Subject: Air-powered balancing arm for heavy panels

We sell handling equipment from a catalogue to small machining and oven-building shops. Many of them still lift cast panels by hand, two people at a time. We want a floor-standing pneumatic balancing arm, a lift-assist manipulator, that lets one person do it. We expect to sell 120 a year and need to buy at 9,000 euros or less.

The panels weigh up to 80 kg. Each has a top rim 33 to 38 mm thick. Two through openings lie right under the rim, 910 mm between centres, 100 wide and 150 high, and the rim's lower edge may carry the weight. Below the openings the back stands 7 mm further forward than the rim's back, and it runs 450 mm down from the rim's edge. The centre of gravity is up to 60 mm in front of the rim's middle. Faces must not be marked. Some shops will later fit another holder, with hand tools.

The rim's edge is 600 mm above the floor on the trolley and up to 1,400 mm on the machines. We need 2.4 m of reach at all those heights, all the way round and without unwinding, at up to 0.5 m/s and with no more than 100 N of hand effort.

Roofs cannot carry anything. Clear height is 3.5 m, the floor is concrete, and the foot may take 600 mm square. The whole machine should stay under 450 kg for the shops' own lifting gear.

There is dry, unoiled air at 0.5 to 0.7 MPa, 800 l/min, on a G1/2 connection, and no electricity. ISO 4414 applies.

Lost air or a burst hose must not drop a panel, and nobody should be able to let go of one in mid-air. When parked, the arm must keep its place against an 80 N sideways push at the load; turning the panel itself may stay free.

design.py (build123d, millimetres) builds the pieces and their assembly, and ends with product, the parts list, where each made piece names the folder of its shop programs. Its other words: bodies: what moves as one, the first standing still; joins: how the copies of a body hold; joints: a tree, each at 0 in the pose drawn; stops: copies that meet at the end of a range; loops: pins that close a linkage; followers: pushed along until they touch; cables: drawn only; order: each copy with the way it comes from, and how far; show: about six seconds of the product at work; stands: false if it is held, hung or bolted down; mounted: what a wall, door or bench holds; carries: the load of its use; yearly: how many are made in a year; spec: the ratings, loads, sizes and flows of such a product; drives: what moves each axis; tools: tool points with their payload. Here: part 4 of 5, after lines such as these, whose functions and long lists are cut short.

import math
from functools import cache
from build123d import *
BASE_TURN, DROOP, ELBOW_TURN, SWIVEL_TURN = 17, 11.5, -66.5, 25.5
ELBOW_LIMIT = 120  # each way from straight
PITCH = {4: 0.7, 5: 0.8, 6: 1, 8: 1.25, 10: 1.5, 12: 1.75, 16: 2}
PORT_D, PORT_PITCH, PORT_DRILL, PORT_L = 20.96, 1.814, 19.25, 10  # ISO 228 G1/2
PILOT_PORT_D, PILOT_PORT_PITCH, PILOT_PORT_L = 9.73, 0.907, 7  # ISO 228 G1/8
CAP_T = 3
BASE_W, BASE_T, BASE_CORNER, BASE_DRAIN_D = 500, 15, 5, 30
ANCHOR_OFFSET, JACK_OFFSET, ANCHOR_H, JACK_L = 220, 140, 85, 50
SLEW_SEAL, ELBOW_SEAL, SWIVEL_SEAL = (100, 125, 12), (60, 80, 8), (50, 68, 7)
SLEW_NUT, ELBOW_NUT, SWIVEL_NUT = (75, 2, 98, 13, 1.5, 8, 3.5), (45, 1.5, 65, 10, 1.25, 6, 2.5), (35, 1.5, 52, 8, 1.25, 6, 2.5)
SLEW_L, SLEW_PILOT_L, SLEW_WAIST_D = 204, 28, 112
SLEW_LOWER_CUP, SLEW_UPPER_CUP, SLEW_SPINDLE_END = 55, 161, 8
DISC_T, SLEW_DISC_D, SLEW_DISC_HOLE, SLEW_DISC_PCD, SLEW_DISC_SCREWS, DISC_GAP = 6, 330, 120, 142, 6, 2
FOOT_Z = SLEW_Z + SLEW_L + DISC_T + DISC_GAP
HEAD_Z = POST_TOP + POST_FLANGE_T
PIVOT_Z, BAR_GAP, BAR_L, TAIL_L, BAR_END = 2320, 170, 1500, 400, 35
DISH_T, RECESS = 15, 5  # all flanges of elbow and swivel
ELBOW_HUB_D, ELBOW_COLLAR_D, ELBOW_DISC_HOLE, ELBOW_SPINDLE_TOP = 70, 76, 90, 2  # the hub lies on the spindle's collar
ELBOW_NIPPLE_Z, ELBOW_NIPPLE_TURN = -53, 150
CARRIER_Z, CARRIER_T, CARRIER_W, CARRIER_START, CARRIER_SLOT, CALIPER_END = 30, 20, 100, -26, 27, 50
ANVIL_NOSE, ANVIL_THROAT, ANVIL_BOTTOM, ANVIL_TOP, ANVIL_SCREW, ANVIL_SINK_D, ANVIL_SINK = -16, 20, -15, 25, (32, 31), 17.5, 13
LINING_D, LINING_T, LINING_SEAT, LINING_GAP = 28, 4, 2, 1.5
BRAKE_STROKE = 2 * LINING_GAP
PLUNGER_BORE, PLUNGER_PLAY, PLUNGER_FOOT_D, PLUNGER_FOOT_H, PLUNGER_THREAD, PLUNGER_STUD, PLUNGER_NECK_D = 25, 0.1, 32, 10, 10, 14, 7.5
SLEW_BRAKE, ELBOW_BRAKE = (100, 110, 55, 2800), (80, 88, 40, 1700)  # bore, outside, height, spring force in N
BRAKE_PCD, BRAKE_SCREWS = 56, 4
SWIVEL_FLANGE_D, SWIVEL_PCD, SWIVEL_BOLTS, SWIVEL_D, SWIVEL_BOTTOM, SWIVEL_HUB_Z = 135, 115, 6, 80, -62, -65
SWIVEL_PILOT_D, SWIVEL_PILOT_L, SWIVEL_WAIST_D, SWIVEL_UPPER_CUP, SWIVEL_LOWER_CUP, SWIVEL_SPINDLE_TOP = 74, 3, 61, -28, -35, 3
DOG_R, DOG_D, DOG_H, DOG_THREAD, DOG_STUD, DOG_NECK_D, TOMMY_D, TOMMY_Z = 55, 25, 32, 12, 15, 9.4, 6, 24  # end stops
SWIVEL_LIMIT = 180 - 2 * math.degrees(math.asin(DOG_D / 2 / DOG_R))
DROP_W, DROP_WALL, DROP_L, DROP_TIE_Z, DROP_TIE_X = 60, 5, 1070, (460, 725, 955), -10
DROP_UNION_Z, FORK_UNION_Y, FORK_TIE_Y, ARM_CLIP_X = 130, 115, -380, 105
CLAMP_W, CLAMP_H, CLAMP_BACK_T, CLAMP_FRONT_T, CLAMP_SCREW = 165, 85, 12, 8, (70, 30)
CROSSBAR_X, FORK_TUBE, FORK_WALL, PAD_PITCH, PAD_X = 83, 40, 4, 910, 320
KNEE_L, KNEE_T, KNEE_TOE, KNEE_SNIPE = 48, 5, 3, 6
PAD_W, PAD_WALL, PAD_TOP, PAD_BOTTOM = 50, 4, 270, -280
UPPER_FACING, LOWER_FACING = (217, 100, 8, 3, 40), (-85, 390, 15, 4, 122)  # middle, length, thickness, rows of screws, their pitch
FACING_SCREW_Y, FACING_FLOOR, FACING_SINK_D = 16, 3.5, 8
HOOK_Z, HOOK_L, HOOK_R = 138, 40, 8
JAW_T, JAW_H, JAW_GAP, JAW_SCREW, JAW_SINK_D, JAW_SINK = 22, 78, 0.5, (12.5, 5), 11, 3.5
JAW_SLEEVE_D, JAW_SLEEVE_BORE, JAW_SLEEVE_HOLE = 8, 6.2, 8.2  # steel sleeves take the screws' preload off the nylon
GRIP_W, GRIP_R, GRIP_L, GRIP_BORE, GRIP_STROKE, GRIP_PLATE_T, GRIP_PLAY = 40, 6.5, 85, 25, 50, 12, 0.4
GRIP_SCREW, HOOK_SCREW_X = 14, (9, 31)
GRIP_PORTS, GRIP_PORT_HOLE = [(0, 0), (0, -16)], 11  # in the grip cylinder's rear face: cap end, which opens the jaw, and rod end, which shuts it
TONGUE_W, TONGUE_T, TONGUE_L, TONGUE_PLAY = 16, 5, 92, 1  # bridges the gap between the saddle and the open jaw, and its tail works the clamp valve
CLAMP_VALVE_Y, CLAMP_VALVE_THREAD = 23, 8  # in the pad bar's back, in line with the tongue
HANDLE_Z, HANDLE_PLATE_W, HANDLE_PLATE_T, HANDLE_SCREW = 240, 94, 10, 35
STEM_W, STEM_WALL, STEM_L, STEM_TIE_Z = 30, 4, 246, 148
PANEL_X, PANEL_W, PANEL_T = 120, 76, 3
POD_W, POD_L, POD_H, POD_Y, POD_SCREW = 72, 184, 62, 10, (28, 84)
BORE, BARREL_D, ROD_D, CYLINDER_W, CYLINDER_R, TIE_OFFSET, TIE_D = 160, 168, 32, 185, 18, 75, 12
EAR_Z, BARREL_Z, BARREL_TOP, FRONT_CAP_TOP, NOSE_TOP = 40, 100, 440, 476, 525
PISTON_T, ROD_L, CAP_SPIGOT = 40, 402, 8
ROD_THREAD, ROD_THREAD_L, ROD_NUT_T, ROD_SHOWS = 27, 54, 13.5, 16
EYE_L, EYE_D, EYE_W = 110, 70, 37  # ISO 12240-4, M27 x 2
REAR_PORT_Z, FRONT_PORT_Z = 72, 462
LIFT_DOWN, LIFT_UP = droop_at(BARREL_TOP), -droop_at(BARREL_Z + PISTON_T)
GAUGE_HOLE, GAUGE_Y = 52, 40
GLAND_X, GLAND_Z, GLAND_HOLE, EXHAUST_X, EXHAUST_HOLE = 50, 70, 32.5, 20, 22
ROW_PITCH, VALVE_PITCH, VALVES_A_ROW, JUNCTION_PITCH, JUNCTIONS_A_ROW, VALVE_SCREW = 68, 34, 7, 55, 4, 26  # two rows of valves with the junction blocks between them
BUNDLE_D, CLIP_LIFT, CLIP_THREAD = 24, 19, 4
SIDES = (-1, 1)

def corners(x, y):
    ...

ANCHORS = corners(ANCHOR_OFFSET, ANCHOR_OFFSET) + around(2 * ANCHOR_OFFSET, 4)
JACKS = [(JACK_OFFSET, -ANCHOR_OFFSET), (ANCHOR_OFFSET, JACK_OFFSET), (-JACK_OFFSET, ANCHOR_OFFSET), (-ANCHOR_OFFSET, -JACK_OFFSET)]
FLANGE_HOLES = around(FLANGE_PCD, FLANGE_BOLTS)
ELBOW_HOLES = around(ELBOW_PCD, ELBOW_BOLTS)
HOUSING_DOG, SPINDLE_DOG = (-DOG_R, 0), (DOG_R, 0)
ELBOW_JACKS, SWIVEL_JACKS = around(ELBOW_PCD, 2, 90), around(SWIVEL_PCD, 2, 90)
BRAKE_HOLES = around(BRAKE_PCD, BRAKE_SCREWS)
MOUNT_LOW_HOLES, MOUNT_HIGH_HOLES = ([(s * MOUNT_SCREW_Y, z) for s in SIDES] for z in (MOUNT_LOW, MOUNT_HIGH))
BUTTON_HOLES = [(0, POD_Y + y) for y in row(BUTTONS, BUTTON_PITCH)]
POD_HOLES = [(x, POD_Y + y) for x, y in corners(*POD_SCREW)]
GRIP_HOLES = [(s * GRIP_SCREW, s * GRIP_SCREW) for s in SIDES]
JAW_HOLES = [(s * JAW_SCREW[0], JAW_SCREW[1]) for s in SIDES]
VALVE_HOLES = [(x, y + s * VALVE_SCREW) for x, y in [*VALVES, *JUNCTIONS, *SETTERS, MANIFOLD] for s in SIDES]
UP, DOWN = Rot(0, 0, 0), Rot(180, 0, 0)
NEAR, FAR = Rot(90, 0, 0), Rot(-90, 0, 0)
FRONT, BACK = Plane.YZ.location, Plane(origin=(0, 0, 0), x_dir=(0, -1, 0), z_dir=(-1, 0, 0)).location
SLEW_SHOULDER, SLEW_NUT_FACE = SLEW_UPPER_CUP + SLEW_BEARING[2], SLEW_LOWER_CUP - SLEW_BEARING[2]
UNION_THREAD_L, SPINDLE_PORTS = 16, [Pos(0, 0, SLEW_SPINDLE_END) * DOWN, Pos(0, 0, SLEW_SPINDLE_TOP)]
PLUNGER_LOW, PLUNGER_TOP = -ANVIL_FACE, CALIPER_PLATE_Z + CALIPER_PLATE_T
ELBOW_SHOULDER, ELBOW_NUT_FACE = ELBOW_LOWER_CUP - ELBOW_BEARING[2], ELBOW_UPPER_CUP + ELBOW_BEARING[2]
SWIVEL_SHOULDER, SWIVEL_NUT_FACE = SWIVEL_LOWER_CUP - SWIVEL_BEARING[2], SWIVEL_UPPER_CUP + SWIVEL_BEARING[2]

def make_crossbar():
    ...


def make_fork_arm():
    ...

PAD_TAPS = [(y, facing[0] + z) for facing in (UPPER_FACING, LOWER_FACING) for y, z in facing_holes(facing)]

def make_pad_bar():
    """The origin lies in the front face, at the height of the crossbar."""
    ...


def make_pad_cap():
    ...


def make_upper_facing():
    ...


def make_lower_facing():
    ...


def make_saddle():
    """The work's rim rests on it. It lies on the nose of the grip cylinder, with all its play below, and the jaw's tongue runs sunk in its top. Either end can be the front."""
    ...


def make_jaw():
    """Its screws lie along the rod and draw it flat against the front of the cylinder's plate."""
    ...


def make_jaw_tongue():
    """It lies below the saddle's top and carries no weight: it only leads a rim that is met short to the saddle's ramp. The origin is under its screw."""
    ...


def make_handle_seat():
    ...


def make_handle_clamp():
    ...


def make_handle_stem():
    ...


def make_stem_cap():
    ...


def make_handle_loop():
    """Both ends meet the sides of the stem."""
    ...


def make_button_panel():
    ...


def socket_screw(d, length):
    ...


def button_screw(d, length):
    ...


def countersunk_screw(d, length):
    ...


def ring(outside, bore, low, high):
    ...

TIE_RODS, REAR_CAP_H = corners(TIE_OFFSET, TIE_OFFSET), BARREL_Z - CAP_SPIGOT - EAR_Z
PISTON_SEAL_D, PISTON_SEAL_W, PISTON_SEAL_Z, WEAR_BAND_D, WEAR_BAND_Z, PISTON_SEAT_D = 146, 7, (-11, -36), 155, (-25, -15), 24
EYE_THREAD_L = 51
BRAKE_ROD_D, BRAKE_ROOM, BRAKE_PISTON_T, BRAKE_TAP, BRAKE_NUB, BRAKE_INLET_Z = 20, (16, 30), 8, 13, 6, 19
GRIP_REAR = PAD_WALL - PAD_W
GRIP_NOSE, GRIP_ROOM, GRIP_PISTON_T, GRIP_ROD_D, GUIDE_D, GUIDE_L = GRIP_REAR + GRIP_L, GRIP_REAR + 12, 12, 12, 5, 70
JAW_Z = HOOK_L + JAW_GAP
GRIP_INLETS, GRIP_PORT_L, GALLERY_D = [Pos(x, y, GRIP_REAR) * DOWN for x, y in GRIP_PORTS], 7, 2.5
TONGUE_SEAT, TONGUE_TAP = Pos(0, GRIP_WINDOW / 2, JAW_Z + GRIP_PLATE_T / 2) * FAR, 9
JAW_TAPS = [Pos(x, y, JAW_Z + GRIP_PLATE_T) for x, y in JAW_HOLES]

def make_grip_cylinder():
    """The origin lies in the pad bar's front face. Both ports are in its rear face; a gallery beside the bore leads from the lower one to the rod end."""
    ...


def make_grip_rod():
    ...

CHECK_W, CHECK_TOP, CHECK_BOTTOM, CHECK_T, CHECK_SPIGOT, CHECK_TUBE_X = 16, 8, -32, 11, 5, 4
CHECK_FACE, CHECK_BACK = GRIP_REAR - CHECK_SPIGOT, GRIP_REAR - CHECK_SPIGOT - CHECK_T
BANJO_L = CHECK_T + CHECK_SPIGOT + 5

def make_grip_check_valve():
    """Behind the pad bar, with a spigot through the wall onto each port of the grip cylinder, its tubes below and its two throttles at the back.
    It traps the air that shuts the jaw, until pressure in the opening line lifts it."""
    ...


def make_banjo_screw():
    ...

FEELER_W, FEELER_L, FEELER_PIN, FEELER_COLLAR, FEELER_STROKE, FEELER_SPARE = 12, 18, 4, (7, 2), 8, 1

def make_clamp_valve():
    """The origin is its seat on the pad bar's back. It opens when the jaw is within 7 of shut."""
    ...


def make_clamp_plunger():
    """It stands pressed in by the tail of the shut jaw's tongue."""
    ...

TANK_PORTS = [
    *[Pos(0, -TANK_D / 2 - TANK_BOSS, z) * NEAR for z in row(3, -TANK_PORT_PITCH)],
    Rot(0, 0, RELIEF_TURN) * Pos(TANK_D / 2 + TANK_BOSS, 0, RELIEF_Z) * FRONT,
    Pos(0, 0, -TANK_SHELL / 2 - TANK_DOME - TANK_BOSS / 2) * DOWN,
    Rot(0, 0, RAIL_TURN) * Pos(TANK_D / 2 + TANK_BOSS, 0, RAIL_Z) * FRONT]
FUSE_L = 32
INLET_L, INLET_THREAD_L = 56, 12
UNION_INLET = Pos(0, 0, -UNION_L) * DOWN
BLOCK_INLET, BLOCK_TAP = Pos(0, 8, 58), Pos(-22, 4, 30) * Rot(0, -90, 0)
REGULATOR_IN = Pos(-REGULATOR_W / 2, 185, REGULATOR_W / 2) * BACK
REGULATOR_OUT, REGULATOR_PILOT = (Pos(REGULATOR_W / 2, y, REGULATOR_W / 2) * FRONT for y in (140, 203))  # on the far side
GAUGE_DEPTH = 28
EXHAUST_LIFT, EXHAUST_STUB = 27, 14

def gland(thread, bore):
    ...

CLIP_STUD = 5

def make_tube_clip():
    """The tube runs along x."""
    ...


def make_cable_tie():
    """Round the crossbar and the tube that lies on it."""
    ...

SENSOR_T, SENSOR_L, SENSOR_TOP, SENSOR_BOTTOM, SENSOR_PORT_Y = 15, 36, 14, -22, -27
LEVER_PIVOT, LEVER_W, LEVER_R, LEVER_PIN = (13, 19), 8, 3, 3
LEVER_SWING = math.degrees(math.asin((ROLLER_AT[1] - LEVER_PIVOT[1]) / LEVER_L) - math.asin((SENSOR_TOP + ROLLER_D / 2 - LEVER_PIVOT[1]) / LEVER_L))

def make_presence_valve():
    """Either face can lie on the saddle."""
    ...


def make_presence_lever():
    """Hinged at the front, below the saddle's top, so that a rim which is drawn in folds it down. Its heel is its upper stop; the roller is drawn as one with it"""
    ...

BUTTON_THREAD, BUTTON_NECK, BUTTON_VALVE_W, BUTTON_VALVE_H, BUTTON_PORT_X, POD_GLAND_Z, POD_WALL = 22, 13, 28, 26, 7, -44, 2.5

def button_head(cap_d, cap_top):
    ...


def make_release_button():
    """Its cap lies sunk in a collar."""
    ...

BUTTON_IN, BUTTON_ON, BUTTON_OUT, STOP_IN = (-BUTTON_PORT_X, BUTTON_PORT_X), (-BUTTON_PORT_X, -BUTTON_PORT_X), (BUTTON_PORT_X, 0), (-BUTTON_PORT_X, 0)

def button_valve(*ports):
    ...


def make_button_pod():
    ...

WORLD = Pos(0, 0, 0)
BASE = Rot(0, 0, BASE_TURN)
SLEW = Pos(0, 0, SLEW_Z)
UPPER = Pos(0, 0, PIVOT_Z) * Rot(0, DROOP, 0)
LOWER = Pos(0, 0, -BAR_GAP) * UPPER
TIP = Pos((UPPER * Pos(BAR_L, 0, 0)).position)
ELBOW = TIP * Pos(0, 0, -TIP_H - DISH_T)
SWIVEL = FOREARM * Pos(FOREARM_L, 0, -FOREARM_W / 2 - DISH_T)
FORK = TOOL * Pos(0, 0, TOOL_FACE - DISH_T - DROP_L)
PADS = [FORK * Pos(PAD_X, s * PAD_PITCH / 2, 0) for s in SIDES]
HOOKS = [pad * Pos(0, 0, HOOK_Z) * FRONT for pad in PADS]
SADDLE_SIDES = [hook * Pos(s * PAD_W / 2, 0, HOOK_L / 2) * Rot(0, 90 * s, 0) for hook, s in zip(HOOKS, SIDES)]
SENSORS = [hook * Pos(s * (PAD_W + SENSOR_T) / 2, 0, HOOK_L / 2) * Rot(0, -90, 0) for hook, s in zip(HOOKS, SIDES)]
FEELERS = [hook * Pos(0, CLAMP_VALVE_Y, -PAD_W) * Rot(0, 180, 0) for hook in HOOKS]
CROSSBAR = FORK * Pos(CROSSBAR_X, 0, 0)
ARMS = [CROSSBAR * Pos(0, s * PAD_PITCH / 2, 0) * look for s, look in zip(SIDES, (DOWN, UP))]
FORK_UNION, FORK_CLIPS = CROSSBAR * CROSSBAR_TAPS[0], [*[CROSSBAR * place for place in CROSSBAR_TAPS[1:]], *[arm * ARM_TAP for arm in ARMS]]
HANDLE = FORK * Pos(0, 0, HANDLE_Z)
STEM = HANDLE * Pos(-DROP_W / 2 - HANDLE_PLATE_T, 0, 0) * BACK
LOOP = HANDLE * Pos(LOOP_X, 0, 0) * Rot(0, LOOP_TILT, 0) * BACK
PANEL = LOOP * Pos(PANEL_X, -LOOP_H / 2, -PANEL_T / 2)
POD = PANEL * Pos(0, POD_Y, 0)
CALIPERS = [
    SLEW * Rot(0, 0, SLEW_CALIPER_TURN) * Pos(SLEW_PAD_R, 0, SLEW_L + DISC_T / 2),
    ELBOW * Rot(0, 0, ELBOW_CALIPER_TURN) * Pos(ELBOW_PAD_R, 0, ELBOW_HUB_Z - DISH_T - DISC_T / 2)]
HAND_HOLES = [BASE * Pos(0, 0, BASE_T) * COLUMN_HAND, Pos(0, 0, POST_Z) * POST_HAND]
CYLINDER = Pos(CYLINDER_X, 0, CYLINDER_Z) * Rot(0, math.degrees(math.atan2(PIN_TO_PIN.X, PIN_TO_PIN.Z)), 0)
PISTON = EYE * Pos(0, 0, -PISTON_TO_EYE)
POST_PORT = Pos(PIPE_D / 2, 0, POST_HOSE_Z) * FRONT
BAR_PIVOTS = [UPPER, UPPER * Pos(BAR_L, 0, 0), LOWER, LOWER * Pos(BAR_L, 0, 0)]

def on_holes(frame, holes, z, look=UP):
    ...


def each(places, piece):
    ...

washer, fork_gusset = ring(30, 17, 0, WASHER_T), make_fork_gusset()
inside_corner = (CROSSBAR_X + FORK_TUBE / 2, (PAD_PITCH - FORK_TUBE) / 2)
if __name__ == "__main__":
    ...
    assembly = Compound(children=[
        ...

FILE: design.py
        *each(on_holes(FORK * Pos(inside_corner[0], 0, 0) * FRONT, corners(*CLAMP_SCREW), CLAMP_FRONT_T), socket_screw(8, 60)),  # Fork screw
        CROSSBAR * make_crossbar(),  # Crossbar-1
        CROSSBAR * Pos(0, FORK_TIE_Y, 0) * NEAR * make_cable_tie(),  # Cable tie-1
        *each(FORK_CLIPS, make_tube_clip()),  # Tube clip
        *each(ARMS, make_fork_arm()),  # Fork arm
        *each([FORK * Pos(inside_corner[0], s * inside_corner[1], 0) * look * Pos(0, 0, -KNEE_T / 2) for s, look in zip(SIDES, (UP, DOWN))], fork_gusset),  # Fork gusset
        *each([pad * Pos(-PAD_W, 0, s * FORK_TUBE / 2) * Rot(0, 0, 180) * look * Pos(0, 0, -KNEE_T / 2) for pad in PADS for s, look in zip(SIDES, (FAR, NEAR))], fork_gusset),  # Fork gusset
        *each(PADS, make_pad_bar()),  # Pad bar
        *each([pad * Pos(-PAD_W / 2, 0, z) for pad in PADS for z in (PAD_BOTTOM, PAD_TOP - CAP_T)], make_pad_cap()),  # Pad cap
        *each([pad * Pos(0, 0, UPPER_FACING[0]) * FRONT for pad in PADS], make_upper_facing()),  # Upper facing
        *each([pad * Pos(0, 0, LOWER_FACING[0]) * FRONT for pad in PADS], make_lower_facing()),  # Lower facing
        *each([place for pad in PADS for place in on_holes(pad * FRONT, PAD_TAPS, FACING_FLOOR)], socket_screw(4, 8)),  # Facing screw
        *each(HOOKS, make_grip_cylinder()),  # Grip cylinder
        *each(HOOKS, make_grip_rod()),  # Grip rod
        *each(HOOKS, make_grip_check_valve()),  # Grip check valve
        *each([place for hook in HOOKS for place in on_holes(hook, GRIP_PORTS, CHECK_BACK, DOWN)], make_banjo_screw()),  # Banjo screw
        *each(FEELERS, make_clamp_valve()),  # Clamp valve
        *each(FEELERS, make_clamp_plunger()),  # Clamp plunger
        *each([place for hook in HOOKS for place in on_holes(hook, GRIP_HOLES, -PAD_W, DOWN)], button_screw(5, 12)),  # Grip screw
        *each([HOOKS[0], HOOKS[1] * Pos(0, 0, HOOK_L) * Rot(0, 180, 0)], make_saddle()),  # Saddle
        *each(SENSORS, make_presence_valve()),  # Presence valve
        *each(SENSORS, make_presence_lever()),  # Presence lever
        *each([side * Pos(x - HOOK_L / 2, 0, SENSOR_T) for side in SADDLE_SIDES for x in HOOK_SCREW_X], socket_screw(4, 25)),  # Presence screw
        *each([hook * Pos(0, 0, JAW_Z) for hook in HOOKS], make_jaw()),  # Jaw
        *each([hook * place for hook in HOOKS for place in JAW_TAPS], ring(JAW_SLEEVE_D, JAW_SLEEVE_BORE, 0, JAW_T - JAW_SINK - GRIP_PLATE_T)),  # Jaw sleeve
        *each([place for hook in HOOKS for place in on_holes(hook, JAW_HOLES, JAW_Z + JAW_T - JAW_SINK)], button_screw(6, 16)),  # Jaw screw
        *each([hook * TONGUE_SEAT for hook in HOOKS], make_jaw_tongue()),  # Jaw tongue
        *each([hook * TONGUE_SEAT * Pos(0, 0, TONGUE_T) for hook in HOOKS], countersunk_screw(4, 12)),  # Tongue screw
        HANDLE * Pos(-DROP_W / 2, 0, 0) * BACK * make_handle_seat(),  # Handle seat-1
        HANDLE * Pos(DROP_W / 2, 0, 0) * FRONT * make_handle_clamp(),  # Handle clamp-1
        *each(on_holes(HANDLE * Pos(DROP_W / 2, 0, 0) * FRONT, corners(HANDLE_SCREW, HANDLE_SCREW), HANDLE_PLATE_T), socket_screw(8, 80)),  # Handle screw
        STEM * make_handle_stem(),  # Handle stem-1
        STEM * Pos(0, 0, STEM_L - CAP_T) * make_stem_cap(),  # Stem cap-1
        LOOP * make_handle_loop(),  # Handle loop-1
        PANEL * make_button_panel(),  # Button panel-1
        PANEL * Pos(*BUTTON_HOLES[0], PANEL_T) * button_head(22, 13),  # Button-1
        PANEL * Pos(*BUTTON_HOLES[1], PANEL_T) * make_release_button(),  # Release button-1
        PANEL * Pos(*BUTTON_HOLES[2], PANEL_T) * button_head(22, 13),  # Brake button-1
        PANEL * Pos(*BUTTON_HOLES[3], PANEL_T) * button_head(34, 20),  # Stop button-1
        *each(on_holes(PANEL, BUTTON_HOLES[:3], 0), button_valve(BUTTON_IN, BUTTON_ON, BUTTON_OUT)),  # Button valve
        PANEL * Pos(*BUTTON_HOLES[3], 0) * button_valve(STOP_IN, BUTTON_OUT),  # Stop button valve-1
        POD * make_button_pod(),  # Button pod-1
        POD * Pos(0, POD_L / 2, POD_GLAND_Z) * FAR * gland(16, 10.5),  # Pod gland-1
        *each(on_holes(PANEL, POD_HOLES, PANEL_T), button_screw(4, 12)),  # Pod screw
    ])


# ---------------------------------------------------------------- the product's description


def spot(frame, x=0, y=0, z=0):
    return [round(v, 3) for v in (frame * Pos(x, y, z)).position]


def way(frame, x=0, y=0, z=0):
    return [round(v, 6) for v in ((frame * Pos(x, y, z)).position - frame.position).normalized()]


def copies(name, last=1, first=1):
    return [f"{name}-{k}" for k in range(first, last + 1)]


def pick(name, *numbers):
    return [f"{name}-{k}" for k in numbers]


def one(*names):
    return [f"{name}-1" for name in names]


YELLOW, BLACK, ZINC = "#e6a80a paint", "blackened steel", "zinc steel"
S235, S355, C45, ALLOY = "mild steel S235", "structural steel S355", "steel C45", "alloy steel 42CrMo4"


def made(names, material, finish):
    return {name: {"folder": name.lower().replace(" ", "_"), "material": material, "finish": finish} for name in names.split(", ")}


def standard(names, size, finish=BLACK):
    return {name: {"bought": size, "finish": finish} for name in names.split(", ")}


def bought(name, finish, grams, *threads, **more):
    return {"bought": name, "finish": finish, "grams": grams, **({"threads": list(threads)} if threads else {}), **more}


def thread(male, d, pitch, place, length):
    """A thread that runs from a place down its -z."""
    return {"male": male, "d": d, "pitch": pitch, "from": spot(place), "to": spot(place, z=-length)}


def tapped(d, places, length):
    return [thread(False, d, PITCH[d], place, length) for place in places]


def port(place, length=PORT_L + 4):
    return thread(False, PORT_D, PORT_PITCH, place, length)


def swivel_parts(joint, number, bearing_grams, seal, lock, lock_name, nut_grams):
    """The bought parts of one upright axis. Each cone carries its rollers and cage as one solid"""
    name, sizes = f"tapered roller bearing {number}", " x ".join(map(str, seal))
    return {
        f"{joint} cup": bought(name, "steel", round(0.3 * bearing_grams)),
        f"{joint} cone": bought(name, "steel", round(0.7 * bearing_grams)),
        f"{joint} seal": bought(f"lip seal {sizes}, DIN 3760", "black rubber", round(0.5 * seal[0]), material="rubber NBR"),
        f"{joint} nut": bought(f"slotted nut KM{lock_name}, DIN 981", "steel", nut_grams, thread(False, lock[0], lock[1], Pos(0, 0, lock[3] + lock[4]), lock[3])),
        f"{joint} tab washer": bought(f"tab washer MB{lock_name}, DIN 5406", "steel", round(0.1 * nut_grams))}


def brake_parts(joint, brake, cylinder_grams, piston_grams):
    name = f"spring-applied, air-released brake cylinder {brake[0]} x 6, {brake[3]} N, free at 0.4 MPa"
    return {
        f"{joint} brake cylinder": bought(name, CAST, cylinder_grams, *tapped(6, on_holes(UP, BRAKE_HOLES, 0, DOWN), BRAKE_TAP)),
        f"{joint} brake piston": bought(name, "steel", piston_grams, *tapped(PLUNGER_THREAD, [DOWN], PLUNGER_STUD + 3))}


# The lift cylinder is built to order with a 32 rod, an M27 end and G1/2 ports; a stock one of this bore has 40, M36 and G3/4.
LIFT_CYLINDER, GRIP_CYLINDER = "low-friction tie-rod air cylinder 160 x 300 with end cushions and rear eye, 1 MPa", "guided compact air cylinder 25 x 50, double-acting, with axial ports"
FILTER_UNIT, ROTARY_UNION = "air service unit G1/2: filter, mist separator, regulator and gauge", "rotary air union G1/2, bore 12, with a torque lug"
PRESENCE_VALVE, CLAMP_VALVE = "roller-lever 3/2 valve, normally closed, spring return, with push-in ports", "stem-operated 3/2 valve M8, normally closed, spring return, 7 overtravel"
PORT_END = thread(True, PORT_D, PORT_PITCH, UP, PORT_L)
CLIP_END = thread(True, CLIP_THREAD, PITCH[CLIP_THREAD], UP, CLIP_STUD)
CAST, BRASS, PALE = "#45443f paint", "brass", "#d9d2bd paint"

PIECES = {
    **made("Base plate, Base gusset, Column, Column flange, Post foot, Post, Post flange, Shelf, Shelf rib, Cylinder lug, Tank lug, Box seat, Slew carrier, Elbow carrier, Caliper plate, Caliper anvil, "
           "Head plate, Cheek, Bridge, Bar cap, Tip plate, Tip web, Tip base, Elbow flange, Forearm cap, End plate, Tool flange, Fork seat, Fork clamp, Fork gusset, "
           "Pad bar, Pad cap, Handle seat, Handle clamp, Handle stem, Stem cap, Handle loop, Button panel, Tail stay, Tip stay, Forearm plate", S235, YELLOW),
    **made("Slew housing, Elbow housing, Swivel housing, Upper bar, Lower bar, Bar boss, Tail boss, Forearm, Drop tube, Stub, Crossbar, Fork arm, Elbow hub, Elbow peg", S355, YELLOW),
    **made("Slew spindle, Elbow spindle", C45, "steel"),
    **made("Swivel spindle", C45, YELLOW),
    **made("Slew disc, Elbow disc, Union plate, Valve plate, Brake plunger, Jaw tongue", S235, ZINC),
    **made("Pin cap, Bearing sleeve, Regulator bracket", S235, BLACK),
    **made("Caliper sleeve, Swivel dog", ALLOY, BLACK),
    **made("Pivot pin", "case-hardening steel 16MnCr5", "steel"),
    **made("Thrust washer", "phosphor bronze", "bronze"),
    **made("Control box, Box lid", "steel DC01", "#a9a897 paint"),
    **made("Upper facing, Lower facing", "PA6", "#b0a85c plastic"),
    **made("Saddle, Jaw", "PA6", "#f4e6d4 plastic"),
    **standard("Anchor washer, Column washer", "ISO7089 M16"),
    **standard("Anchor nut, Jack nut, Column nut, Head nut", "ISO4032 M16"),
    **standard("Elbow bolt nut, Swivel bolt nut, Tool bolt nut, Levelling nut", "ISO4032 M8"),
    **standard("Jack screw", "ISO4017 M16x50"),
    **standard("Column bolt", "ISO4762 M16x60"),
    **standard("Head bolt", "ISO4762 M16x55"),
    **standard("Bridge screw, Tip screw", "ISO4762 M10x30", YELLOW),
    **standard("Tail screw", "ISO4762 M10x20", YELLOW),
    **standard("Pin screw", "ISO7380 M10x20", ZINC),
    **standard("Handle screw", "ISO4762 M8x80"),
    **standard("Fork screw", "ISO4762 M8x60"),
    **standard("Anvil screw", "ISO4762 M10x65"),
    **standard("Elbow bolt, Swivel bolt, Tool bolt, Levelling screw", "ISO4762 M8x40"),
    **standard("Hub screw", "ISO4762 M8x35"),
    **standard("Tank screw, Box screw", "ISO4762 M8x16"),
    **standard("Regulator screw", "ISO4762 M6x75"),
    **standard("Union screw", "ISO4017 M6x35"),
    **standard("Bracket screw", "ISO4762 M6x16"),
    **standard("Filter screw", "ISO4762 M6x12"),
    **standard("Brake screw", "ISO10642 M6x25", ZINC),
    **standard("Disc screw", "ISO10642 M6x16", ZINC),
    **standard("Jaw screw", "ISO7380 M6x16", ZINC),
    **standard("Plate screw, Grip screw", "ISO7380 M5x12"),
    **standard("Valve screw", "ISO4762 M4x35"),
    **standard("Presence screw", "ISO4762 M4x25"),
    **standard("Union plate screw", "ISO4762 M4x10"),
    **standard("Facing screw", "ISO4762 M4x8"),
    **standard("Tongue screw", "ISO10642 M4x12", ZINC),
    **standard("Pod screw", "ISO7380 M4x12", ZINC),
    **standard("Lid screw", "ISO7380 M4x8", ZINC),
    **standard("Dowel", "ISO2338 10x30", "steel"),
    **standard("Fork dowel", "ISO2338 6x20", "steel"),
    **standard("Standoff", "STANDOFF M5x12", ZINC),
    **standard("Clinch nut", "CLINCH M4", ZINC),
    "Anchor stud": bought("bonded anchor stud M16", "#6b5a3c steel", 135, thread(True, 16, 2, Pos(0, 0, ANCHOR_H), ANCHOR_H)),  # it goes 125 into the concrete; only what stands above is drawn and weighed
    **swivel_parts("Slew", "32016 X", 1270, SLEW_SEAL, SLEW_NUT, 15, 300),
    **swivel_parts("Elbow", "32010 X", 370, ELBOW_SEAL, ELBOW_NUT, 9, 120),
    **swivel_parts("Swivel", "32008 X", 270, SWIVEL_SEAL, SWIVEL_NUT, 7, 65),
    "Needle bearing": bought("needle roller bearing NK 30/30, machined ring", "steel", 110),
    "Boss seal": bought("needle bearing seal G 30 x 40 x 4", "black rubber", 4, material="rubber NBR"),
    "Guide bush": bought("PTFE-lined wrapped bush 20 x 23 x 20, ISO 3547", "steel", 15),
    "Jaw sleeve": bought("steel spacer sleeve 6.2 x 8 x 6.5", ZINC, 1),
    "Grease nipple": bought("grease nipple M8, DIN 71412", ZINC, 5, thread(True, 8, 1.25, UP, 6)),
    "Peg sleeve": bought("polyurethane tube 40 x 20, 95 Shore A, cut to 22", "black plastic", 25),
    "Lining": bought("brake lining 28 x 4, friction 0.4 on dry steel", "#3a3430 plastic", 5),
    "Rear cap": bought(LIFT_CYLINDER, CAST, 5600, port(Pos(0, CYLINDER_W / 2, REAR_PORT_Z) * FAR), *tapped(6, [Pos(CYLINDER_W / 2, y, z) * FRONT for y, z in MOUNT_LOW_HOLES], 14),
                       *tapped(TIE_D, on_holes(UP, TIE_RODS, EAR_Z, DOWN), REAR_CAP_H)),
    "Front cap": bought(LIFT_CYLINDER, CAST, 3000, port(Pos(-CYLINDER_W / 2, 0, FRONT_PORT_Z) * BACK)),
    "Barrel": bought(LIFT_CYLINDER, "#7d746b paint", 2000),
    "Tie rod": bought(LIFT_CYLINDER, "#5c5850 paint", 420, thread(True, TIE_D, PITCH[TIE_D], Pos(0, 0, EAR_Z) * DOWN, REAR_CAP_H)),
    "Cap O-ring": bought(LIFT_CYLINDER, "black rubber", 4, material="rubber NBR"),
    "Rod bush": bought(LIFT_CYLINDER, "bronze", 95),
    "Rod seal": bought(LIFT_CYLINDER, "black rubber", 6, material="rubber NBR"),
    "Piston": bought(LIFT_CYLINDER, "aluminium", 1900, thread(False, PISTON_SEAT_D, 2, UP, PISTON_T)),
    "Piston seal": bought(LIFT_CYLINDER, "black rubber", 20, material="rubber NBR"),
    "Wear band": bought(LIFT_CYLINDER, "#d8c690 plastic", 25),
    "Piston rod": bought(LIFT_CYLINDER, "chrome", 2900, thread(True, ROD_THREAD, 2, Pos(0, 0, ROD_L + ROD_THREAD_L), ROD_THREAD_L), thread(True, PISTON_SEAT_D, 2, UP, PISTON_T)),
    "Rod nut": bought("piston rod nut M27 x 2", ZINC, 90, thread(False, ROD_THREAD, 2, Pos(0, 0, ROD_NUT_T), ROD_NUT_T)),
    "Rod eye": bought("rod eye M27 x 2, bore 30, ISO 12240-4", "steel", 1150, thread(False, ROD_THREAD, 2, Pos(0, 0, -EYE_L) * DOWN, EYE_THREAD_L)),
    **brake_parts("Slew", SLEW_BRAKE, 1600, 480),
    **brake_parts("Elbow", ELBOW_BRAKE, 750, 320),
    "Grip cylinder": bought(GRIP_CYLINDER, "aluminium", 260, *tapped(5, on_holes(UP, GRIP_HOLES, GRIP_REAR, DOWN), 10), *tapped(5, GRIP_INLETS, GRIP_PORT_L),
                            *tapped(4, [Pos(s * GRIP_W / 2, 0, z) * look for z in HOOK_SCREW_X for s, look in zip(SIDES, (BACK, FRONT))], 6.5)),
    "Grip rod": bought(GRIP_CYLINDER, "steel", 140, *tapped(6, JAW_TAPS, GRIP_PLATE_T), *tapped(4, [TONGUE_SEAT], TONGUE_TAP)),
    "Grip check valve": bought("pilot-operated check valve with two exhaust throttles, for two banjo screws M5, with captive seals", "aluminium", 22),
    "Banjo screw": bought("hollow banjo screw M5 with a captive seal", BRASS, 3, thread(True, 5, PITCH[5], Pos(0, 0, -CHECK_T), BANJO_L - CHECK_T)),
    "Clamp valve": bought(CLAMP_VALVE, "aluminium", 10, thread(True, CLAMP_VALVE_THREAD, PITCH[CLAMP_VALVE_THREAD], UP, PAD_WALL)),
    "Clamp plunger": bought(CLAMP_VALVE, "steel", 2),
    "Union stator": bought(ROTARY_UNION, "aluminium", 170, port(UNION_INLET)),
    "Union rotor": bought(ROTARY_UNION, "steel", 150, thread(True, PORT_D, PORT_PITCH, Pos(0, 0, PORT_L), PORT_L)),
    "Union fitting": bought("push-in fitting G1/2 for 16 tube, with an inside hexagon", BRASS, 50, PORT_END),
    "Inlet valve": bought("venting ball valve G1/2 with a push-in outlet for 16 tube", BRASS, 240, PORT_END, port(Pos(0, 0, INLET_L), INLET_THREAD_L)),
    "Air tank": bought("air receiver 10 l, 1.25 MPa, with four ears", YELLOW, 6800, *[port(place) for place in TANK_PORTS]),
    "Tank outlet": bought("push-in elbow G1/2 for 12 tube", "#efd9c4 plastic", 45, PORT_END),
    "Tank check valve": bought("push-in elbow G1/2 for 12 tube, with check valve", "#efd9c4 plastic", 50, PORT_END),
    "Tank plug": bought("plug G1/2", YELLOW, 55, PORT_END),
    "Relief valve": bought("relief valve G1/2, 0.8 MPa", BRASS, 80, PORT_END),
    "Drain cock": bought("drain cock G1/2", "#4a3c20 paint", 85, PORT_END),
    "Silencer": bought("sintered silencer G1/2", BRASS, 50, PORT_END),
    "Exhaust fuse": bought("flow fuse G1/2, shuts at 220 l/min, resets by a bleed", "aluminium", 45, PORT_END, port(Pos(0, 0, FUSE_L))),
    "Blocking valve": bought("pilot-operated 2/2 blocking valve G1/2, normally closed, with a G1/8 port and a 0.5 sensing jet on the cylinder's side and a tap on the inlet's", PALE, 380,
                             PORT_END, port(BLOCK_INLET), thread(False, PILOT_PORT_D, PILOT_PORT_PITCH, BLOCK_TAP, PILOT_PORT_L + 2)),
    "Hose fuse": bought("hose-break valve G1/2 in a push-in elbow for 12 tube, shuts at 900 l/min, resets by a bleed", PALE, 60, PORT_END),
    "Lowering valve": bought("air-piloted 2/2 spool valve G1/8, normally closed, orifice 2.5 both ways, with a hand override", "aluminium", 30, thread(True, PILOT_PORT_D, PILOT_PORT_PITCH, UP, PILOT_PORT_L)),
    "Precision regulator": bought("air-piloted precision regulator G1/2, 0.01 to 0.8 MPa", "#2c2a28 paint", 750, port(REGULATOR_IN), port(REGULATOR_OUT)),
    "Regulator fitting": bought("push-in fitting G1/2 for 12 tube", "#efd9c4 plastic", 35, PORT_END),
    "Rail fitting": bought("push-in fitting G1/2 for 8 tube", "#efd9c4 plastic", 35, PORT_END),
    "Rise fuse": bought("hose-break valve G1/2 in a push-in fitting for 12 tube, shuts at 900 l/min, resets by a bleed", "aluminium", 55, PORT_END),
    "Filter head": bought(FILTER_UNIT, PALE, 620),
    "Filter bowl": bought(FILTER_UNIT, "#3a3c3a plastic", 90),
    "Filter gauge": bought(FILTER_UNIT, "black plastic", 50),
    "Selector valve": bought("air-piloted 3/2 selector valve, spring return, with a throttle in its outlet", "aluminium", 110),
    "Memory valve": bought("air-piloted 5/2 valve with two pilots, bistable, pilot Y dominant", "aluminium", 110),
    "Loss valve": bought("air-piloted 3/2 selector valve, normally open, spring return", "aluminium", 110),
    "Threshold valve": bought("adjustable threshold valve 3/2, open while its pilot is under 0.22 MPa", "aluminium", 110),
    "Weighing valve": bought("adjustable threshold valve 3/2, changes over from R to P while its pilot is above 0.31 MPa", "aluminium", 110),
    "And valve": bought("two-pressure valve", "aluminium", 90),
    "Or valve": bought("shuttle valve", "aluminium", 90),
    "Interlock valve": bought("air-piloted 3/2 valve, normally closed, spring return", "aluminium", 110),
    "Grip valve": bought("air-piloted 5/2 valve with two pilots, bistable", "aluminium", 110),
    "Stop valve": bought("air-piloted 5/2 valve, spring return, with its switching pressure set to 0.38 MPa", "aluminium", 110),
    "Start valve": bought("air-piloted 3/2 valve with two pilots, bistable, pilot Y dominant", "aluminium", 110),
    "Brake valve": bought("air-piloted 3/2 valve, normally open, spring return", "aluminium", 110),
    "Junction block": bought("push-in junction block, three galleries of three ports", "aluminium", 180),
    "Setting regulator": bought("precision setting regulator, 0.01 to 0.6 MPa", "#55595e plastic", 260),
    "Manifold": bought("push-in manifold, one inlet and seven outlets", "aluminium", 280),
    "Bundle gland": bought("conduit gland M32", "black plastic", 30, thread(True, 32, 1.5, UP, 9)),
    "Gland nut": bought("gland nut M32", "black plastic", 5, thread(False, 32, 1.5, Pos(0, 0, 6), 6)),
    "Pod gland": bought("tube gland M16", "black plastic", 8, thread(True, 16, 1.5, UP, 9)),
    "Exhaust cleaner": bought("exhaust cleaner on a bulkhead elbow M22", "black plastic", 240, thread(True, EXHAUST_HOLE, 1.5, UP, EXHAUST_STUB)),
    "Exhaust nut": bought("bulkhead nut M22", BRASS, 10, thread(False, EXHAUST_HOLE, 1.5, Pos(0, 0, 5), 5)),
    "Box gauge": bought("panel pressure gauge 50, 1 MPa", "black plastic", 90, thread(True, GAUGE_HOLE, 1.5, UP, GAUGE_DEPTH)),
    "Gauge ring": bought("panel ring M52", "black plastic", 7, thread(False, GAUGE_HOLE, 1.5, Pos(0, 0, 6), 6)),
    "Vent": bought("snap-in louvred vent", "black plastic", 25, material="ABS"),
    "Post grommet": bought("grommet 25 x 16", "black rubber", 5, material="rubber NBR"),
    "Box grommet": bought("grommet 16 x 8", "black rubber", 2, material="rubber NBR"),
    "Hole plug": bought("blind grommet 50", "black rubber", 25, material="rubber NBR"),
    "Hose clip": bought("conduit clip 24 on a stud M4", "black plastic", 14, CLIP_END),
    "Hose tie": bought("tie mount with cable tie on a stud M4", "black plastic", 6, CLIP_END),
    "Tube clip": bought("tube clip 8 on a stud M4", "black plastic", 2, CLIP_END),
    "Cable tie": bought("cable tie 4.8 x 250", "black plastic", 1, material="PA6", flexible=True),
    "Tube union": bought("four-way push-in coupling on a stud M4", "black plastic", 12, CLIP_END),
    "Presence valve": bought(PRESENCE_VALVE, "#8f887c paint", 66),
    "Presence lever": bought(PRESENCE_VALVE, "black plastic", 4),
    "Button": bought("push button head 22", "#2b7a3a plastic", 15, thread(True, BUTTON_THREAD, 1, UP, BUTTON_NECK)),
    "Release button": bought("guarded push button head 22", "#2f6fc0 plastic", 18, thread(True, BUTTON_THREAD, 1, UP, BUTTON_NECK)),
    "Brake button": bought("latching push button head 22", "#2b7a3a plastic", 15, thread(True, BUTTON_THREAD, 1, UP, BUTTON_NECK)),
    "Stop button": bought("latching mushroom head 22", "#c0281e plastic", 25, thread(True, BUTTON_THREAD, 1, UP, BUTTON_NECK)),
    "Button valve": bought("panel 3/2 valve for a 22 head, normally closed, with a looping supply port", "#55595e plastic", 40, thread(False, BUTTON_THREAD, 1, UP, BUTTON_NECK)),
    "Stop button valve": bought("panel 3/2 valve for a 22 head, normally open", "#55595e plastic", 40, thread(False, BUTTON_THREAD, 1, UP, BUTTON_NECK)),
    "Button pod": bought("four-way button enclosure", "#d99c0c plastic", 190, *tapped(4, on_holes(UP, corners(*POD_SCREW), 0), 12),
        thread(False, 16, 1.5, Pos(0, POD_L / 2, POD_GLAND_Z) * FAR, POD_WALL)),
}


# Threads of made pieces that a nut, a fitting or another made piece is drawn up on
PIECES["Base plate"]["threads"] = tapped(16, on_holes(UP, JACKS, BASE_T), BASE_T)
PIECES["Slew spindle"]["threads"] = [thread(True, *SLEW_NUT[:2], Pos(0, 0, SLEW_NUT_FACE), SLEW_NUT_FACE - SLEW_SPINDLE_END), *[port(place, UNION_THREAD_L) for place in SPINDLE_PORTS]]
PIECES["Elbow spindle"]["threads"] = [thread(True, *ELBOW_NUT[:2], Pos(0, 0, ELBOW_SPINDLE_TOP), ELBOW_SPINDLE_TOP - ELBOW_NUT_FACE)]
PIECES["Swivel spindle"]["threads"] = [thread(True, *SWIVEL_NUT[:2], Pos(0, 0, SWIVEL_SPINDLE_TOP), SWIVEL_SPINDLE_TOP - SWIVEL_NUT_FACE), *tapped(DOG_THREAD, [Pos(*SPINDLE_DOG, SWIVEL_HUB_Z)], DISH_T)]
PIECES["Swivel housing"]["threads"] = tapped(DOG_THREAD, [Pos(*HOUSING_DOG, 0)], DISH_T)
PIECES["Swivel dog"]["threads"] = [thread(True, DOG_THREAD, PITCH[DOG_THREAD], UP, DOG_STUD)]
PIECES["Forearm plate"]["threads"] = tapped(8, on_holes(UP, [*ELBOW_HOLES, *ELBOW_JACKS], DISH_T), DISH_T)
PIECES["End plate"]["threads"] = tapped(8, on_holes(UP, SWIVEL_JACKS, DISH_T), DISH_T)


def pin_set(*numbers):
    """Pivot pins with their caps and screws."""
    ends = [k for n in numbers for k in (2 * n - 1, 2 * n)]
    return [*pick("Pivot pin", *numbers), *pick("Pin cap", *ends), *pick("Pin screw", *ends), *pick("Thrust washer", *[k for k in ends if k <= 2 * len(BAR_PIVOTS)])]


def boss_set(*numbers):
    return [*pick("Bar boss", *numbers), *pick("Bearing sleeve", *numbers), *[c for name in ("Needle bearing", "Boss seal") for n in numbers for c in pick(name, 2 * n - 1, 2 * n)]]


def brake_unit(axis):
    return one(f"{axis.title()} brake cylinder", f"{axis.title()} brake piston")


def caliper_set(n, axis):
    pairs = [c for name in ("Caliper sleeve", "Anvil screw") for c in copies(name, 2 * n, 2 * n - 1)]
    return [f"Caliper plate-{n}", f"Caliper anvil-{n}", brake_unit(axis)[0], f"Lining-{2 * n - 1}", *pairs, *copies("Brake screw", BRAKE_SCREWS * n, BRAKE_SCREWS * (n - 1) + 1)]


BARREL_UNIT = [*one("Rear cap", "Barrel", "Front cap", "Rod bush", "Rod seal"), *copies("Tie rod", 4), *copies("Cap O-ring", 2)]
PISTON_UNIT = [*one("Piston", "Wear band", "Piston rod"), *copies("Piston seal", 2)]
VALVE_BLOCKS = [
    *one("Selector valve", "Memory valve", "Loss valve", "Threshold valve", "Weighing valve", "Interlock valve", "Grip valve", "Stop valve", "Start valve", "Brake valve", "Manifold"),
    *copies("And valve", 2), *copies("Or valve", 2), *copies("Junction block", JUNCTIONS_A_ROW)]
FILTER_PARTS = [*one("Filter head", "Filter gauge"), *copies("Filter bowl", 2)]

BODIES = {
    "base": one("Base plate"),
    "head": [
        *one("Slew spindle", "Slew tab washer", "Slew nut", "Union rotor", "Post foot", "Post", "Post grommet", "Post flange", "Shelf", "Shelf rib", "Slew carrier", "Head plate", "Bridge",
             "Air tank", "Tank outlet", "Tank check valve", "Tank plug", "Relief valve", "Drain cock", "Rail fitting", "Control box", "Valve plate", "Bundle gland", "Gland nut",
             "Exhaust cleaner", "Exhaust nut", "Vent", "Box lid", "Box gauge", "Gauge ring"), "Union fitting-2", "Hole plug-2",
        *[c for name in ("Slew cone", "Dowel", "Guide bush", "Cylinder lug", "Tank lug", "Box seat", "Cheek", "Filter screw", "Setting regulator", "Clinch nut", "Lid screw") for c in copies(name, 2)],
        *[c for name in ("Head bolt", "Head nut", "Tank screw", "Box screw", "Standoff", "Plate screw") for c in copies(name, 4)],
        *copies("Bridge screw", 6), *copies("Box grommet", 6), *VALVE_BLOCKS, *copies("Valve screw", len(VALVE_HOLES)), *FILTER_PARTS, *pin_set(1, 3, 5)],
    "upper bar": [*one("Upper bar", "Bar cap", "Tail stay", "Tail screw"), *copies("Tail boss", 2), *boss_set(1, 2), *pin_set(6)],
    "lower bar": [*one("Lower bar"), *pick("Bar cap", 2, 3), *copies("Hose clip", 2), *boss_set(3, 4)],
    "barrel": [*BARREL_UNIT, *one("Blocking valve", "Hose fuse", "Lowering valve", "Exhaust fuse", "Silencer", "Regulator bracket", "Precision regulator", "Regulator fitting", "Rise fuse"),
        *copies("Bracket screw", 2), *copies("Regulator screw", 2)],
    "rod": [*PISTON_UNIT, *one("Rod nut", "Rod eye")],
    "tip": [
        *one("Tip web", "Tip base", "Elbow flange", "Elbow housing", "Elbow seal", "Elbow carrier"), "Grease nipple-2", *copies("Tip plate", 2), *copies("Tip stay", 2), *copies("Tip screw", 4),
        *copies("Elbow cup", 2), *copies("Guide bush", 4, 3), *copies("Elbow bolt", 6), *copies("Elbow bolt nut", 6), *pin_set(2, 4)],
    "forearm": [
        *one("Elbow spindle", "Elbow tab washer", "Elbow nut", "Elbow hub", "Elbow peg", "Peg sleeve", "Elbow disc", "Forearm plate", "Forearm", "End plate", "Swivel housing", "Swivel seal", "Swivel dog"),
        *copies("Elbow cone", 2), *copies("Hub screw", 6), *copies("Forearm cap", 2), *copies("Hose clip", 5, 3), *copies("Swivel cup", 2),
        *copies("Swivel bolt", 5), *copies("Swivel bolt nut", 5), *copies("Levelling screw", 4), *copies("Levelling nut", 4)],
    "tool": [
        *one("Swivel spindle", "Swivel tab washer", "Swivel nut", "Tool flange", "Drop tube", "Stub", "Fork seat", "Fork clamp", "Crossbar", "Cable tie", "Handle seat", "Handle clamp", "Handle stem",
             "Stem cap", "Handle loop", "Button panel", "Button", "Release button", "Brake button", "Stop button", "Stop button valve", "Button pod", "Pod gland"), "Swivel dog-2",
        *[c for name in ("Swivel cone", "Tube union", "Fork dowel", "Fork arm", "Pad bar", "Upper facing", "Lower facing", "Grip cylinder", "Grip check valve", "Saddle",
                         "Presence valve", "Clamp valve") for c in copies(name, 2)], *copies("Button valve", 3),
        *[c for name in ("Hose tie", "Tube clip", "Fork screw", "Pad cap", "Grip screw", "Banjo screw", "Presence screw", "Handle screw", "Pod screw") for c in copies(name, 4)],
        *copies("Tool bolt", 6), *copies("Tool bolt nut", 6), *copies("Fork gusset", 6), *copies("Facing screw", 2 * len(PAD_TAPS))],
    "near jaw": ["Grip rod-1", "Jaw-1", "Jaw tongue-1", "Tongue screw-1", *pick("Jaw sleeve", 1, 2), *pick("Jaw screw", 1, 2)],
    "far jaw": ["Grip rod-2", "Jaw-2", "Jaw tongue-2", "Tongue screw-2", *pick("Jaw sleeve", 3, 4), *pick("Jaw screw", 3, 4)],
    **{f"{side} {name}": [f"{piece}-{n}"] for n, side in enumerate(("near", "far"), 1) for name, piece in (("lever", "Presence lever"), ("plunger", "Clamp plunger"))},
    "slew caliper": caliper_set(1, "slew"),
    "elbow caliper": caliper_set(2, "elbow"),
    "slew brake": ["Slew brake piston-1", "Brake plunger-1", "Lining-2"],
    "elbow brake": ["Elbow brake piston-1", "Brake plunger-2", "Lining-4"],
}


def joined(how, host, guests):
    return [[guest, host, how] for guest in guests]


# Screws, dogs and plunger studs that have no lock nut or tab washer go in with medium thread locker, and G threads with sealant; neither is listed as a join
JOINS = [
    # MAG welds: fillets, and butt welds at the mitres, the caps and the post's foot
    *joined("weld", "Base plate-1", ["Column-1", *copies("Base gusset", 4)]),
    *joined("weld", "Column-1", ["Column flange-1", *copies("Base gusset", 4)]),
    *joined("weld", "Slew housing-1", ["Column flange-2"]),
    *joined("weld", "Post foot-1", one("Slew spindle", "Post")),

    *joined("weld", "Post-1", [*one("Post flange", "Shelf", "Shelf rib", "Slew carrier"), *copies("Tank lug", 2), *copies("Box seat", 2)]),
    *joined("weld", "Shelf-1", ["Shelf rib-1", *copies("Cylinder lug", 2)]),
    *joined("weld", "Head plate-1", copies("Cheek", 2)),
    *joined("weld", "Upper bar-1", ["Bar cap-1", "Tail stay-1", *copies("Bar boss", 2), *copies("Tail boss", 2)]),
    *joined("weld", "Lower bar-1", [*pick("Bar cap", 2, 3), *pick("Bar boss", 3, 4)]),
    *joined("weld", "Tip base-1", ["Tip web-1", *copies("Tip plate", 2)]),
    *joined("weld", "Tip web-1", copies("Tip plate", 2)),
    *joined("weld", "Elbow housing-1", one("Elbow flange", "Elbow carrier")),
    *joined("weld", "Elbow spindle-1", one("Elbow hub")),  # in the bevel above, and a fillet of 5 round the collar below
    *joined("weld", "Elbow hub-1", one("Elbow peg")),
    *joined("weld", "Forearm-1", [*one("Forearm plate", "End plate"), *copies("Forearm cap", 2)]),  # the forearm plate along both sides and across the heel; no bead crosses the top wall under the caliper's anvil
    *joined("weld", "Drop tube-1", one("Tool flange", "Stub")),
    *joined("weld", "Stub-1", one("Fork seat")),
    *joined("weld", "Crossbar-1", [*copies("Fork arm", 2), *copies("Fork gusset", 2)]),
    *[join for n in (1, 2) for join in joined("weld", f"Fork arm-{n}", [f"Pad bar-{n}", *pick("Fork gusset", n, 2 * n + 1, 2 * n + 2)])],
    *[join for n in (1, 2) for join in joined("weld", f"Pad bar-{n}", [*pick("Pad cap", 2 * n - 1, 2 * n), *pick("Fork gusset", 2 * n + 1, 2 * n + 2)])],
    *joined("weld", "Handle stem-1", one("Handle seat", "Stem cap", "Handle loop")),
    *joined("weld", "Handle loop-1", one("Button panel")),
    # Bearing cups, needle bearings, bushes, seals, dowels and clinch parts are pressed in
    *[join for axis in ("Slew", "Elbow", "Swivel") for join in joined("press", f"{axis} housing-1", [*copies(f"{axis} cup", 2), f"{axis} seal-1"])],
    *[join for n in range(1, 5) for join in joined("press", f"Bar boss-{n}", [*pick("Needle bearing", 2 * n - 1, 2 * n), *pick("Boss seal", 2 * n - 1, 2 * n)])],
    *joined("press", "Slew carrier-1", copies("Guide bush", 2)),
    *joined("press", "Elbow carrier-1", copies("Guide bush", 4, 3)),
    *joined("press", "Fork seat-1", copies("Fork dowel", 2)),
    *joined("press", "Post flange-1", copies("Dowel", 2)),
    *joined("press", "Control box-1", [*copies("Standoff", 4), *copies("Clinch nut", 2)]),
    *joined("snap", "Control box-1", ["Vent-1", *copies("Box grommet", 6)]),
    *joined("snap", "Column-1", one("Hole plug")),
    *joined("snap", "Post-1", ["Post grommet-1", "Hole plug-2"]),
    *joined("tie", "Crossbar-1", one("Cable tie")),
    # The linings and the peg's sleeve are bonded
    *joined("glue", "Elbow peg-1", one("Peg sleeve")),
    *[join for n in (1, 2) for join in ([f"Lining-{2 * n - 1}", f"Caliper anvil-{n}", "glue"], [f"Lining-{2 * n}", f"Brake plunger-{n}", "glue"])],
]

Z_UP, ACROSS = [0, 0, 1], [0, 1, 0]
LIFT_RANGE = [-LIFT_UP - DROOP, LIFT_DOWN - DROOP]
ELBOW_RANGE, SWIVEL_RANGE = ([s * limit - turn for s in SIDES] for limit, turn in ((ELBOW_LIMIT, ELBOW_TURN), (SWIVEL_LIMIT, SWIVEL_TURN)))
BRAKED = [(1, "slew", "head"), (2, "elbow", "tip")]  # caliper, axis, and the body that carries it


def hinge(name, on, moves, frame, axis, **more):
    return {"name": name, "type": "hinge", "on": on, "moves": moves, "at": spot(frame), "axis": axis, **more}


def slide(name, on, moves, frame, axis, **more):
    return {"name": name, "type": "slide", "on": on, "moves": moves, "at": spot(frame), "axis": axis, **more}


JOINTS = [
    # Slew, elbow and swivel are pushed round by hand; only the lift is powered
    hinge("slew", "base", "head", SLEW * Pos(0, 0, SLEW_L / 2), Z_UP),
    hinge("lift", "head", "upper bar", UPPER, ACROSS, range=LIFT_RANGE),
    hinge("lower pivot", "head", "lower bar", LOWER, ACROSS),
    hinge("tip pivot", "upper bar", "tip", TIP, ACROSS),
    hinge("cylinder pivot", "head", "barrel", CYLINDER, ACROSS),
    slide("stroke", "barrel", "rod", PISTON, way(CYLINDER, z=1)),
    hinge("elbow", "tip", "forearm", ELBOW * Pos(0, 0, ELBOW_NIPPLE_Z), Z_UP, range=ELBOW_RANGE),
    hinge("swivel", "forearm", "tool", SWIVEL * Pos(0, 0, SWIVEL_UPPER_CUP), Z_UP, range=SWIVEL_RANGE),
    *[slide(f"{side} grip", "tool", f"{side} jaw", hook, way(hook, z=1), range=[0, GRIP_STROKE]) for side, hook in zip(("near", "far"), HOOKS)],
    # The valves' own springs hold the levers up and the plungers out; the work's rim presses the levers, and the jaws' tongues the plungers
    *[hinge(f"{side} presence", "tool", f"{side} lever", sensor * Pos(*LEVER_PIVOT, 0), way(sensor, z=1), range=[0, LEVER_SWING], holds_by="load") for side, sensor in zip(("near", "far"), SENSORS)],
    *[slide(f"{side} clamp", "tool", f"{side} plunger", feeler, way(feeler, z=-1), range=[-FEELER_SPARE, FEELER_STROKE]) for side, feeler in zip(("near", "far"), FEELERS)],
    # Drawn with air on and the brakes free. The springs bring the plunger down on the disc, and its push then lifts the caliper until the anvil's lining bears too; the caliper's weight lets it down again
    *[slide(f"{axis} float", on, f"{axis} caliper", CALIPERS[n - 1] * Pos(ANVIL_SCREW[0], 0, CARRIER_Z + CARRIER_T / 2), Z_UP, range=[0, LINING_GAP], holds_by="load") for n, axis, on in BRAKED],
    *[slide(f"{axis} brake", f"{axis} caliper", f"{axis} brake", CALIPERS[n - 1] * Pos(0, 0, PLUNGER_TOP), [0, 0, -1], range=[0, BRAKE_STROKE], after={f"{axis} float": LINING_GAP})
      for n, axis, _ in BRAKED],
]

STOPS = [
    *[{"joint": "lift", "at": at, "between": ["Piston-1", cap]} for at, cap in zip(LIFT_RANGE, one("Rear cap", "Front cap"))],
    *[{"joint": "elbow", "at": at, "between": ["Peg sleeve-1", "Elbow carrier-1"]} for at in ELBOW_RANGE],
    *[{"joint": "swivel", "at": at, "between": pick("Swivel dog", 2, 1)} for at in SWIVEL_RANGE],
    *[{"joint": f"{side} grip", "at": at, "between": [f"Grip rod-{n}", f"Grip cylinder-{n}"]} for n, side in enumerate(("near", "far"), 1) for at in (0, GRIP_STROKE)],
    *[{"joint": f"{side} presence", "at": at, "between": [f"Presence lever-{n}", f"Presence valve-{n}"]} for n, side in enumerate(("near", "far"), 1) for at in (0, LEVER_SWING)],
    *[{"joint": f"{axis} float", "at": 0, "between": [f"Caliper plate-{n}", f"{axis.title()} carrier-1"]} for n, axis, _ in BRAKED],
    *[{"joint": f"{axis} float", "at": LINING_GAP, "between": [f"Lining-{2 * n - 1}", f"{axis.title()} disc-1"]} for n, axis, _ in BRAKED],
    *[{"joint": f"{axis} brake", "at": 0, "between": brake_unit(axis)[::-1]} for _, axis, _ in BRAKED],
    *[{"joint": f"{axis} brake", "at": BRAKE_STROKE, "between": [f"Lining-{2 * n}", f"{axis.title()} disc-1"]} for n, axis, _ in BRAKED],
]

# Working and highest supply pressure in MPa, and the payload in kg
WORKING, HIGHEST, PAYLOAD = 0.5, 0.7, 80


def drive(joint, by, bore, rod, lever, speed, **more):
    area = math.pi / 4 * (bore**2 - rod**2)
    return {"joint": joint, "by": by, "rated": round(WORKING * area * lever), "peak": round(HIGHEST * area * lever), "speed": speed, **more}


DRIVES = [
    drive("lift", ["Barrel-1", "Piston-1"], BORE, ROD_D, TAIL_L / 1000 * math.cos(math.radians(LIFT_UP)), 19),
    *[drive(f"{side} grip", [f"Grip cylinder-{n}", f"Grip rod-{n}"], GRIP_BORE, GRIP_ROD_D, 1, 50) for n, side in enumerate(("near", "far"), 1)],
    *[{"joint": f"{axis} brake", "by": brake_unit(axis), "rated": brake[3], "peak": brake[3], "speed": 10} for (_, axis, _), brake in zip(BRAKED, (SLEW_BRAKE, ELBOW_BRAKE))],
]


# ---------------------------------------------------------------- order of assembly


def put(names, frame=WORLD, toward=(0, 0, 1), travel=60):
    """One step: the copies come in from that side of the frame."""
    return {"put": [names] if isinstance(names, str) else names, "from": way(frame, *toward), "travel": travel}


def first(names):
    return {"put": [names] if isinstance(names, str) else names}


def group(name, *steps):
    return {"group": name, "steps": list(steps)}


def from_both_sides(name, near, far, travel=60):
    return [put(pick(name, *near), toward=(0, -1, 0), travel=travel), put(pick(name, *far), toward=(0, 1, 0), travel=travel)]


def round_flange(name, frame, holes, lift):
    """Washers, bolts and nuts round a tube: each comes in from the side, then along its hole."""
    return [{"put": [f"{name}-{k}"], "path": [[0, 0, lift], [80 * v for v in way(frame, x, y)]]} for k, (x, y) in enumerate(holes, 1)]


BELOW, AHEAD, BEHIND, NEAR_SIDE, FAR_SIDE = (0, 0, -1), (1, 0, 0), (-1, 0, 0), (0, -1, 0), (0, 1, 0)


def pin_steps(n):
    ends = ((2 * n - 1,), (2 * n,))
    washers = [put(pick("Thrust washer", 2 * n - 1, 2 * n), toward=BEHIND, travel=160)] if n <= len(BAR_PIVOTS) else []
    return [*washers, put(f"Pivot pin-{n}", toward=NEAR_SIDE, travel=140), *from_both_sides("Pin cap", *ends), *from_both_sides("Pin screw", *ends)]


def needle_steps(a, b):
    ends = (2 * a - 1, 2 * b - 1), (2 * a, 2 * b)
    near, far = from_both_sides("Needle bearing", *ends)
    return [near, put(pick("Bearing sleeve", a, b), toward=FAR_SIDE, travel=100), far, *from_both_sides("Boss seal", *ends)]


def bearing_steps(axis, seal_from):
    """As in a wheel hub: the cups are pressed in, the greased cones laid in them, and the seal pressed in after. The spindle then slides through by hand."""
    ends = [put(f"{axis} {half}-{n}", toward=side, travel=80) for n, side in ((1, Z_UP), (2, BELOW)) for half in ("cup", "cone")]
    return [*ends, put(f"{axis} seal-1", toward=seal_from)]


def caliper_steps(n, axis):
    """With air on the brake cylinder, both halves come in from outside the disc's rim, and go out that way for new linings."""
    sleeves, anvil_screws = (copies(name, 2 * n, 2 * n - 1) for name in ("Caliper sleeve", "Anvil screw"))
    return [
        group(f"caliper {n}", first(f"Caliper plate-{n}"), put(brake_unit(axis)), put(copies("Brake screw", BRAKE_SCREWS * n, BRAKE_SCREWS * (n - 1) + 1), toward=BELOW),
              put(f"Brake plunger-{n}", toward=BELOW, travel=90), put(f"Lining-{2 * n}", toward=BELOW)),
        group(f"anvil {n}", first(f"Caliper anvil-{n}"), put(f"Lining-{2 * n - 1}", travel=70)),
        put(f"@caliper {n}", CALIPERS[n - 1], AHEAD, 100), put(sleeves, toward=BELOW), put(f"@anvil {n}", CALIPERS[n - 1], AHEAD, 100), put(anvil_screws, toward=BELOW, travel=90)]


def levelling_steps(numbers, side):
    return [put(pick(name, *numbers), toward=side, travel=120) for name in ("Levelling nut", "Levelling screw")]


def fork_side(n):
    side = (NEAR_SIDE, FAR_SIDE)[n - 1]
    return [
        group(f"pad {n}", first(f"Pad bar-{n}"), put(f"Pad cap-{2 * n - 1}", toward=BELOW), put(f"Pad cap-{2 * n}")),
        put(f"Fork arm-{n}", FORK, AHEAD), put(f"Fork gusset-{n}"), put(f"@pad {n}", FORK, AHEAD), put(pick("Fork gusset", 2 * n + 1, 2 * n + 2), FORK, side)]


def grip_steps(n, side):
    """The saddle goes onto the cylinder from behind, and both go into the pad bar together. Valves and tubes follow from outside."""
    ends = (2 * n - 1, 2 * n)
    return [
        group(f"grip {n}", first([f"Grip cylinder-{n}", f"Grip rod-{n}"]), put(f"Saddle-{n}", FORK, BEHIND, 100), put([f"Presence valve-{n}", f"Presence lever-{n}"], side),
              put(pick("Presence screw", *ends), side), put(f"Jaw tongue-{n}"), put(f"Tongue screw-{n}")),
        put(f"@grip {n}", FORK, AHEAD), put(pick("Grip screw", *ends), FORK, BEHIND), put([f"Clamp valve-{n}", f"Clamp plunger-{n}"], FORK, BEHIND),
        put(f"Grip check valve-{n}", FORK, BEHIND), put(pick("Banjo screw", *ends), FORK, BEHIND)]


ORDER = [
    # Column
    first(copies("Anchor stud", len(ANCHORS))),
    group("column", first("Base plate-1"), put("Column-1"), put(copies("Base gusset", 4), travel=780), put("Column flange-1"), put(one("Inlet valve", "Hole plug"), BASE, FAR_SIDE),
          put(copies("Jack nut", 4)), put(copies("Jack screw", 4), travel=70)),
    put("@column", travel=100), put(copies("Anchor washer", len(ANCHORS)), travel=90), put(copies("Anchor nut", len(ANCHORS)), travel=90),
    # Slew unit with the post
    group("shelf", first("Shelf-1"), put(copies("Cylinder lug", 2))),
    group("post", first("Slew spindle-1"), put("Post foot-1", travel=70), put("Post-1"), put("Post flange-1"), put("@shelf", toward=BEHIND, travel=80), put("Shelf rib-1", toward=BEHIND, travel=340),
          put(copies("Tank lug", 2), toward=NEAR_SIDE), put(copies("Box seat", 2), toward=FAR_SIDE), put("Slew carrier-1", CALIPERS[0], AHEAD), put(copies("Guide bush", 2)),
          put(copies("Dowel", 2)), put("Union fitting-2", travel=HEAD_Z - FOOT_Z), put("Post grommet-1", POST_PORT), put("Hole plug-2", HAND_HOLES[1])),
    group("union plate", first("Union plate-1"), put("Union screw-1")),
    group("slew unit", first("Slew housing-1"), put("Column flange-2", toward=BELOW), *bearing_steps("Slew", Z_UP), put("Grease nipple-1", toward=FAR_SIDE), put("Slew disc-1"),
          put(copies("Disc screw", SLEW_DISC_SCREWS)), put("@post", travel=240), put("Slew tab washer-1", toward=BELOW), put("Slew nut-1", toward=BELOW),
          put("@union plate", toward=BELOW), put(copies("Union plate screw", 4), toward=BELOW), put(one("Union stator", "Union rotor"), toward=BELOW), put("Union fitting-1", toward=BELOW),
          *caliper_steps(1, "slew")),
    put("@slew unit", travel=150), *[step for name, lift in (("Column washer", 10), ("Column bolt", 70), ("Column nut", -25)) for step in round_flange(name, BASE, FLANGE_HOLES, lift)],
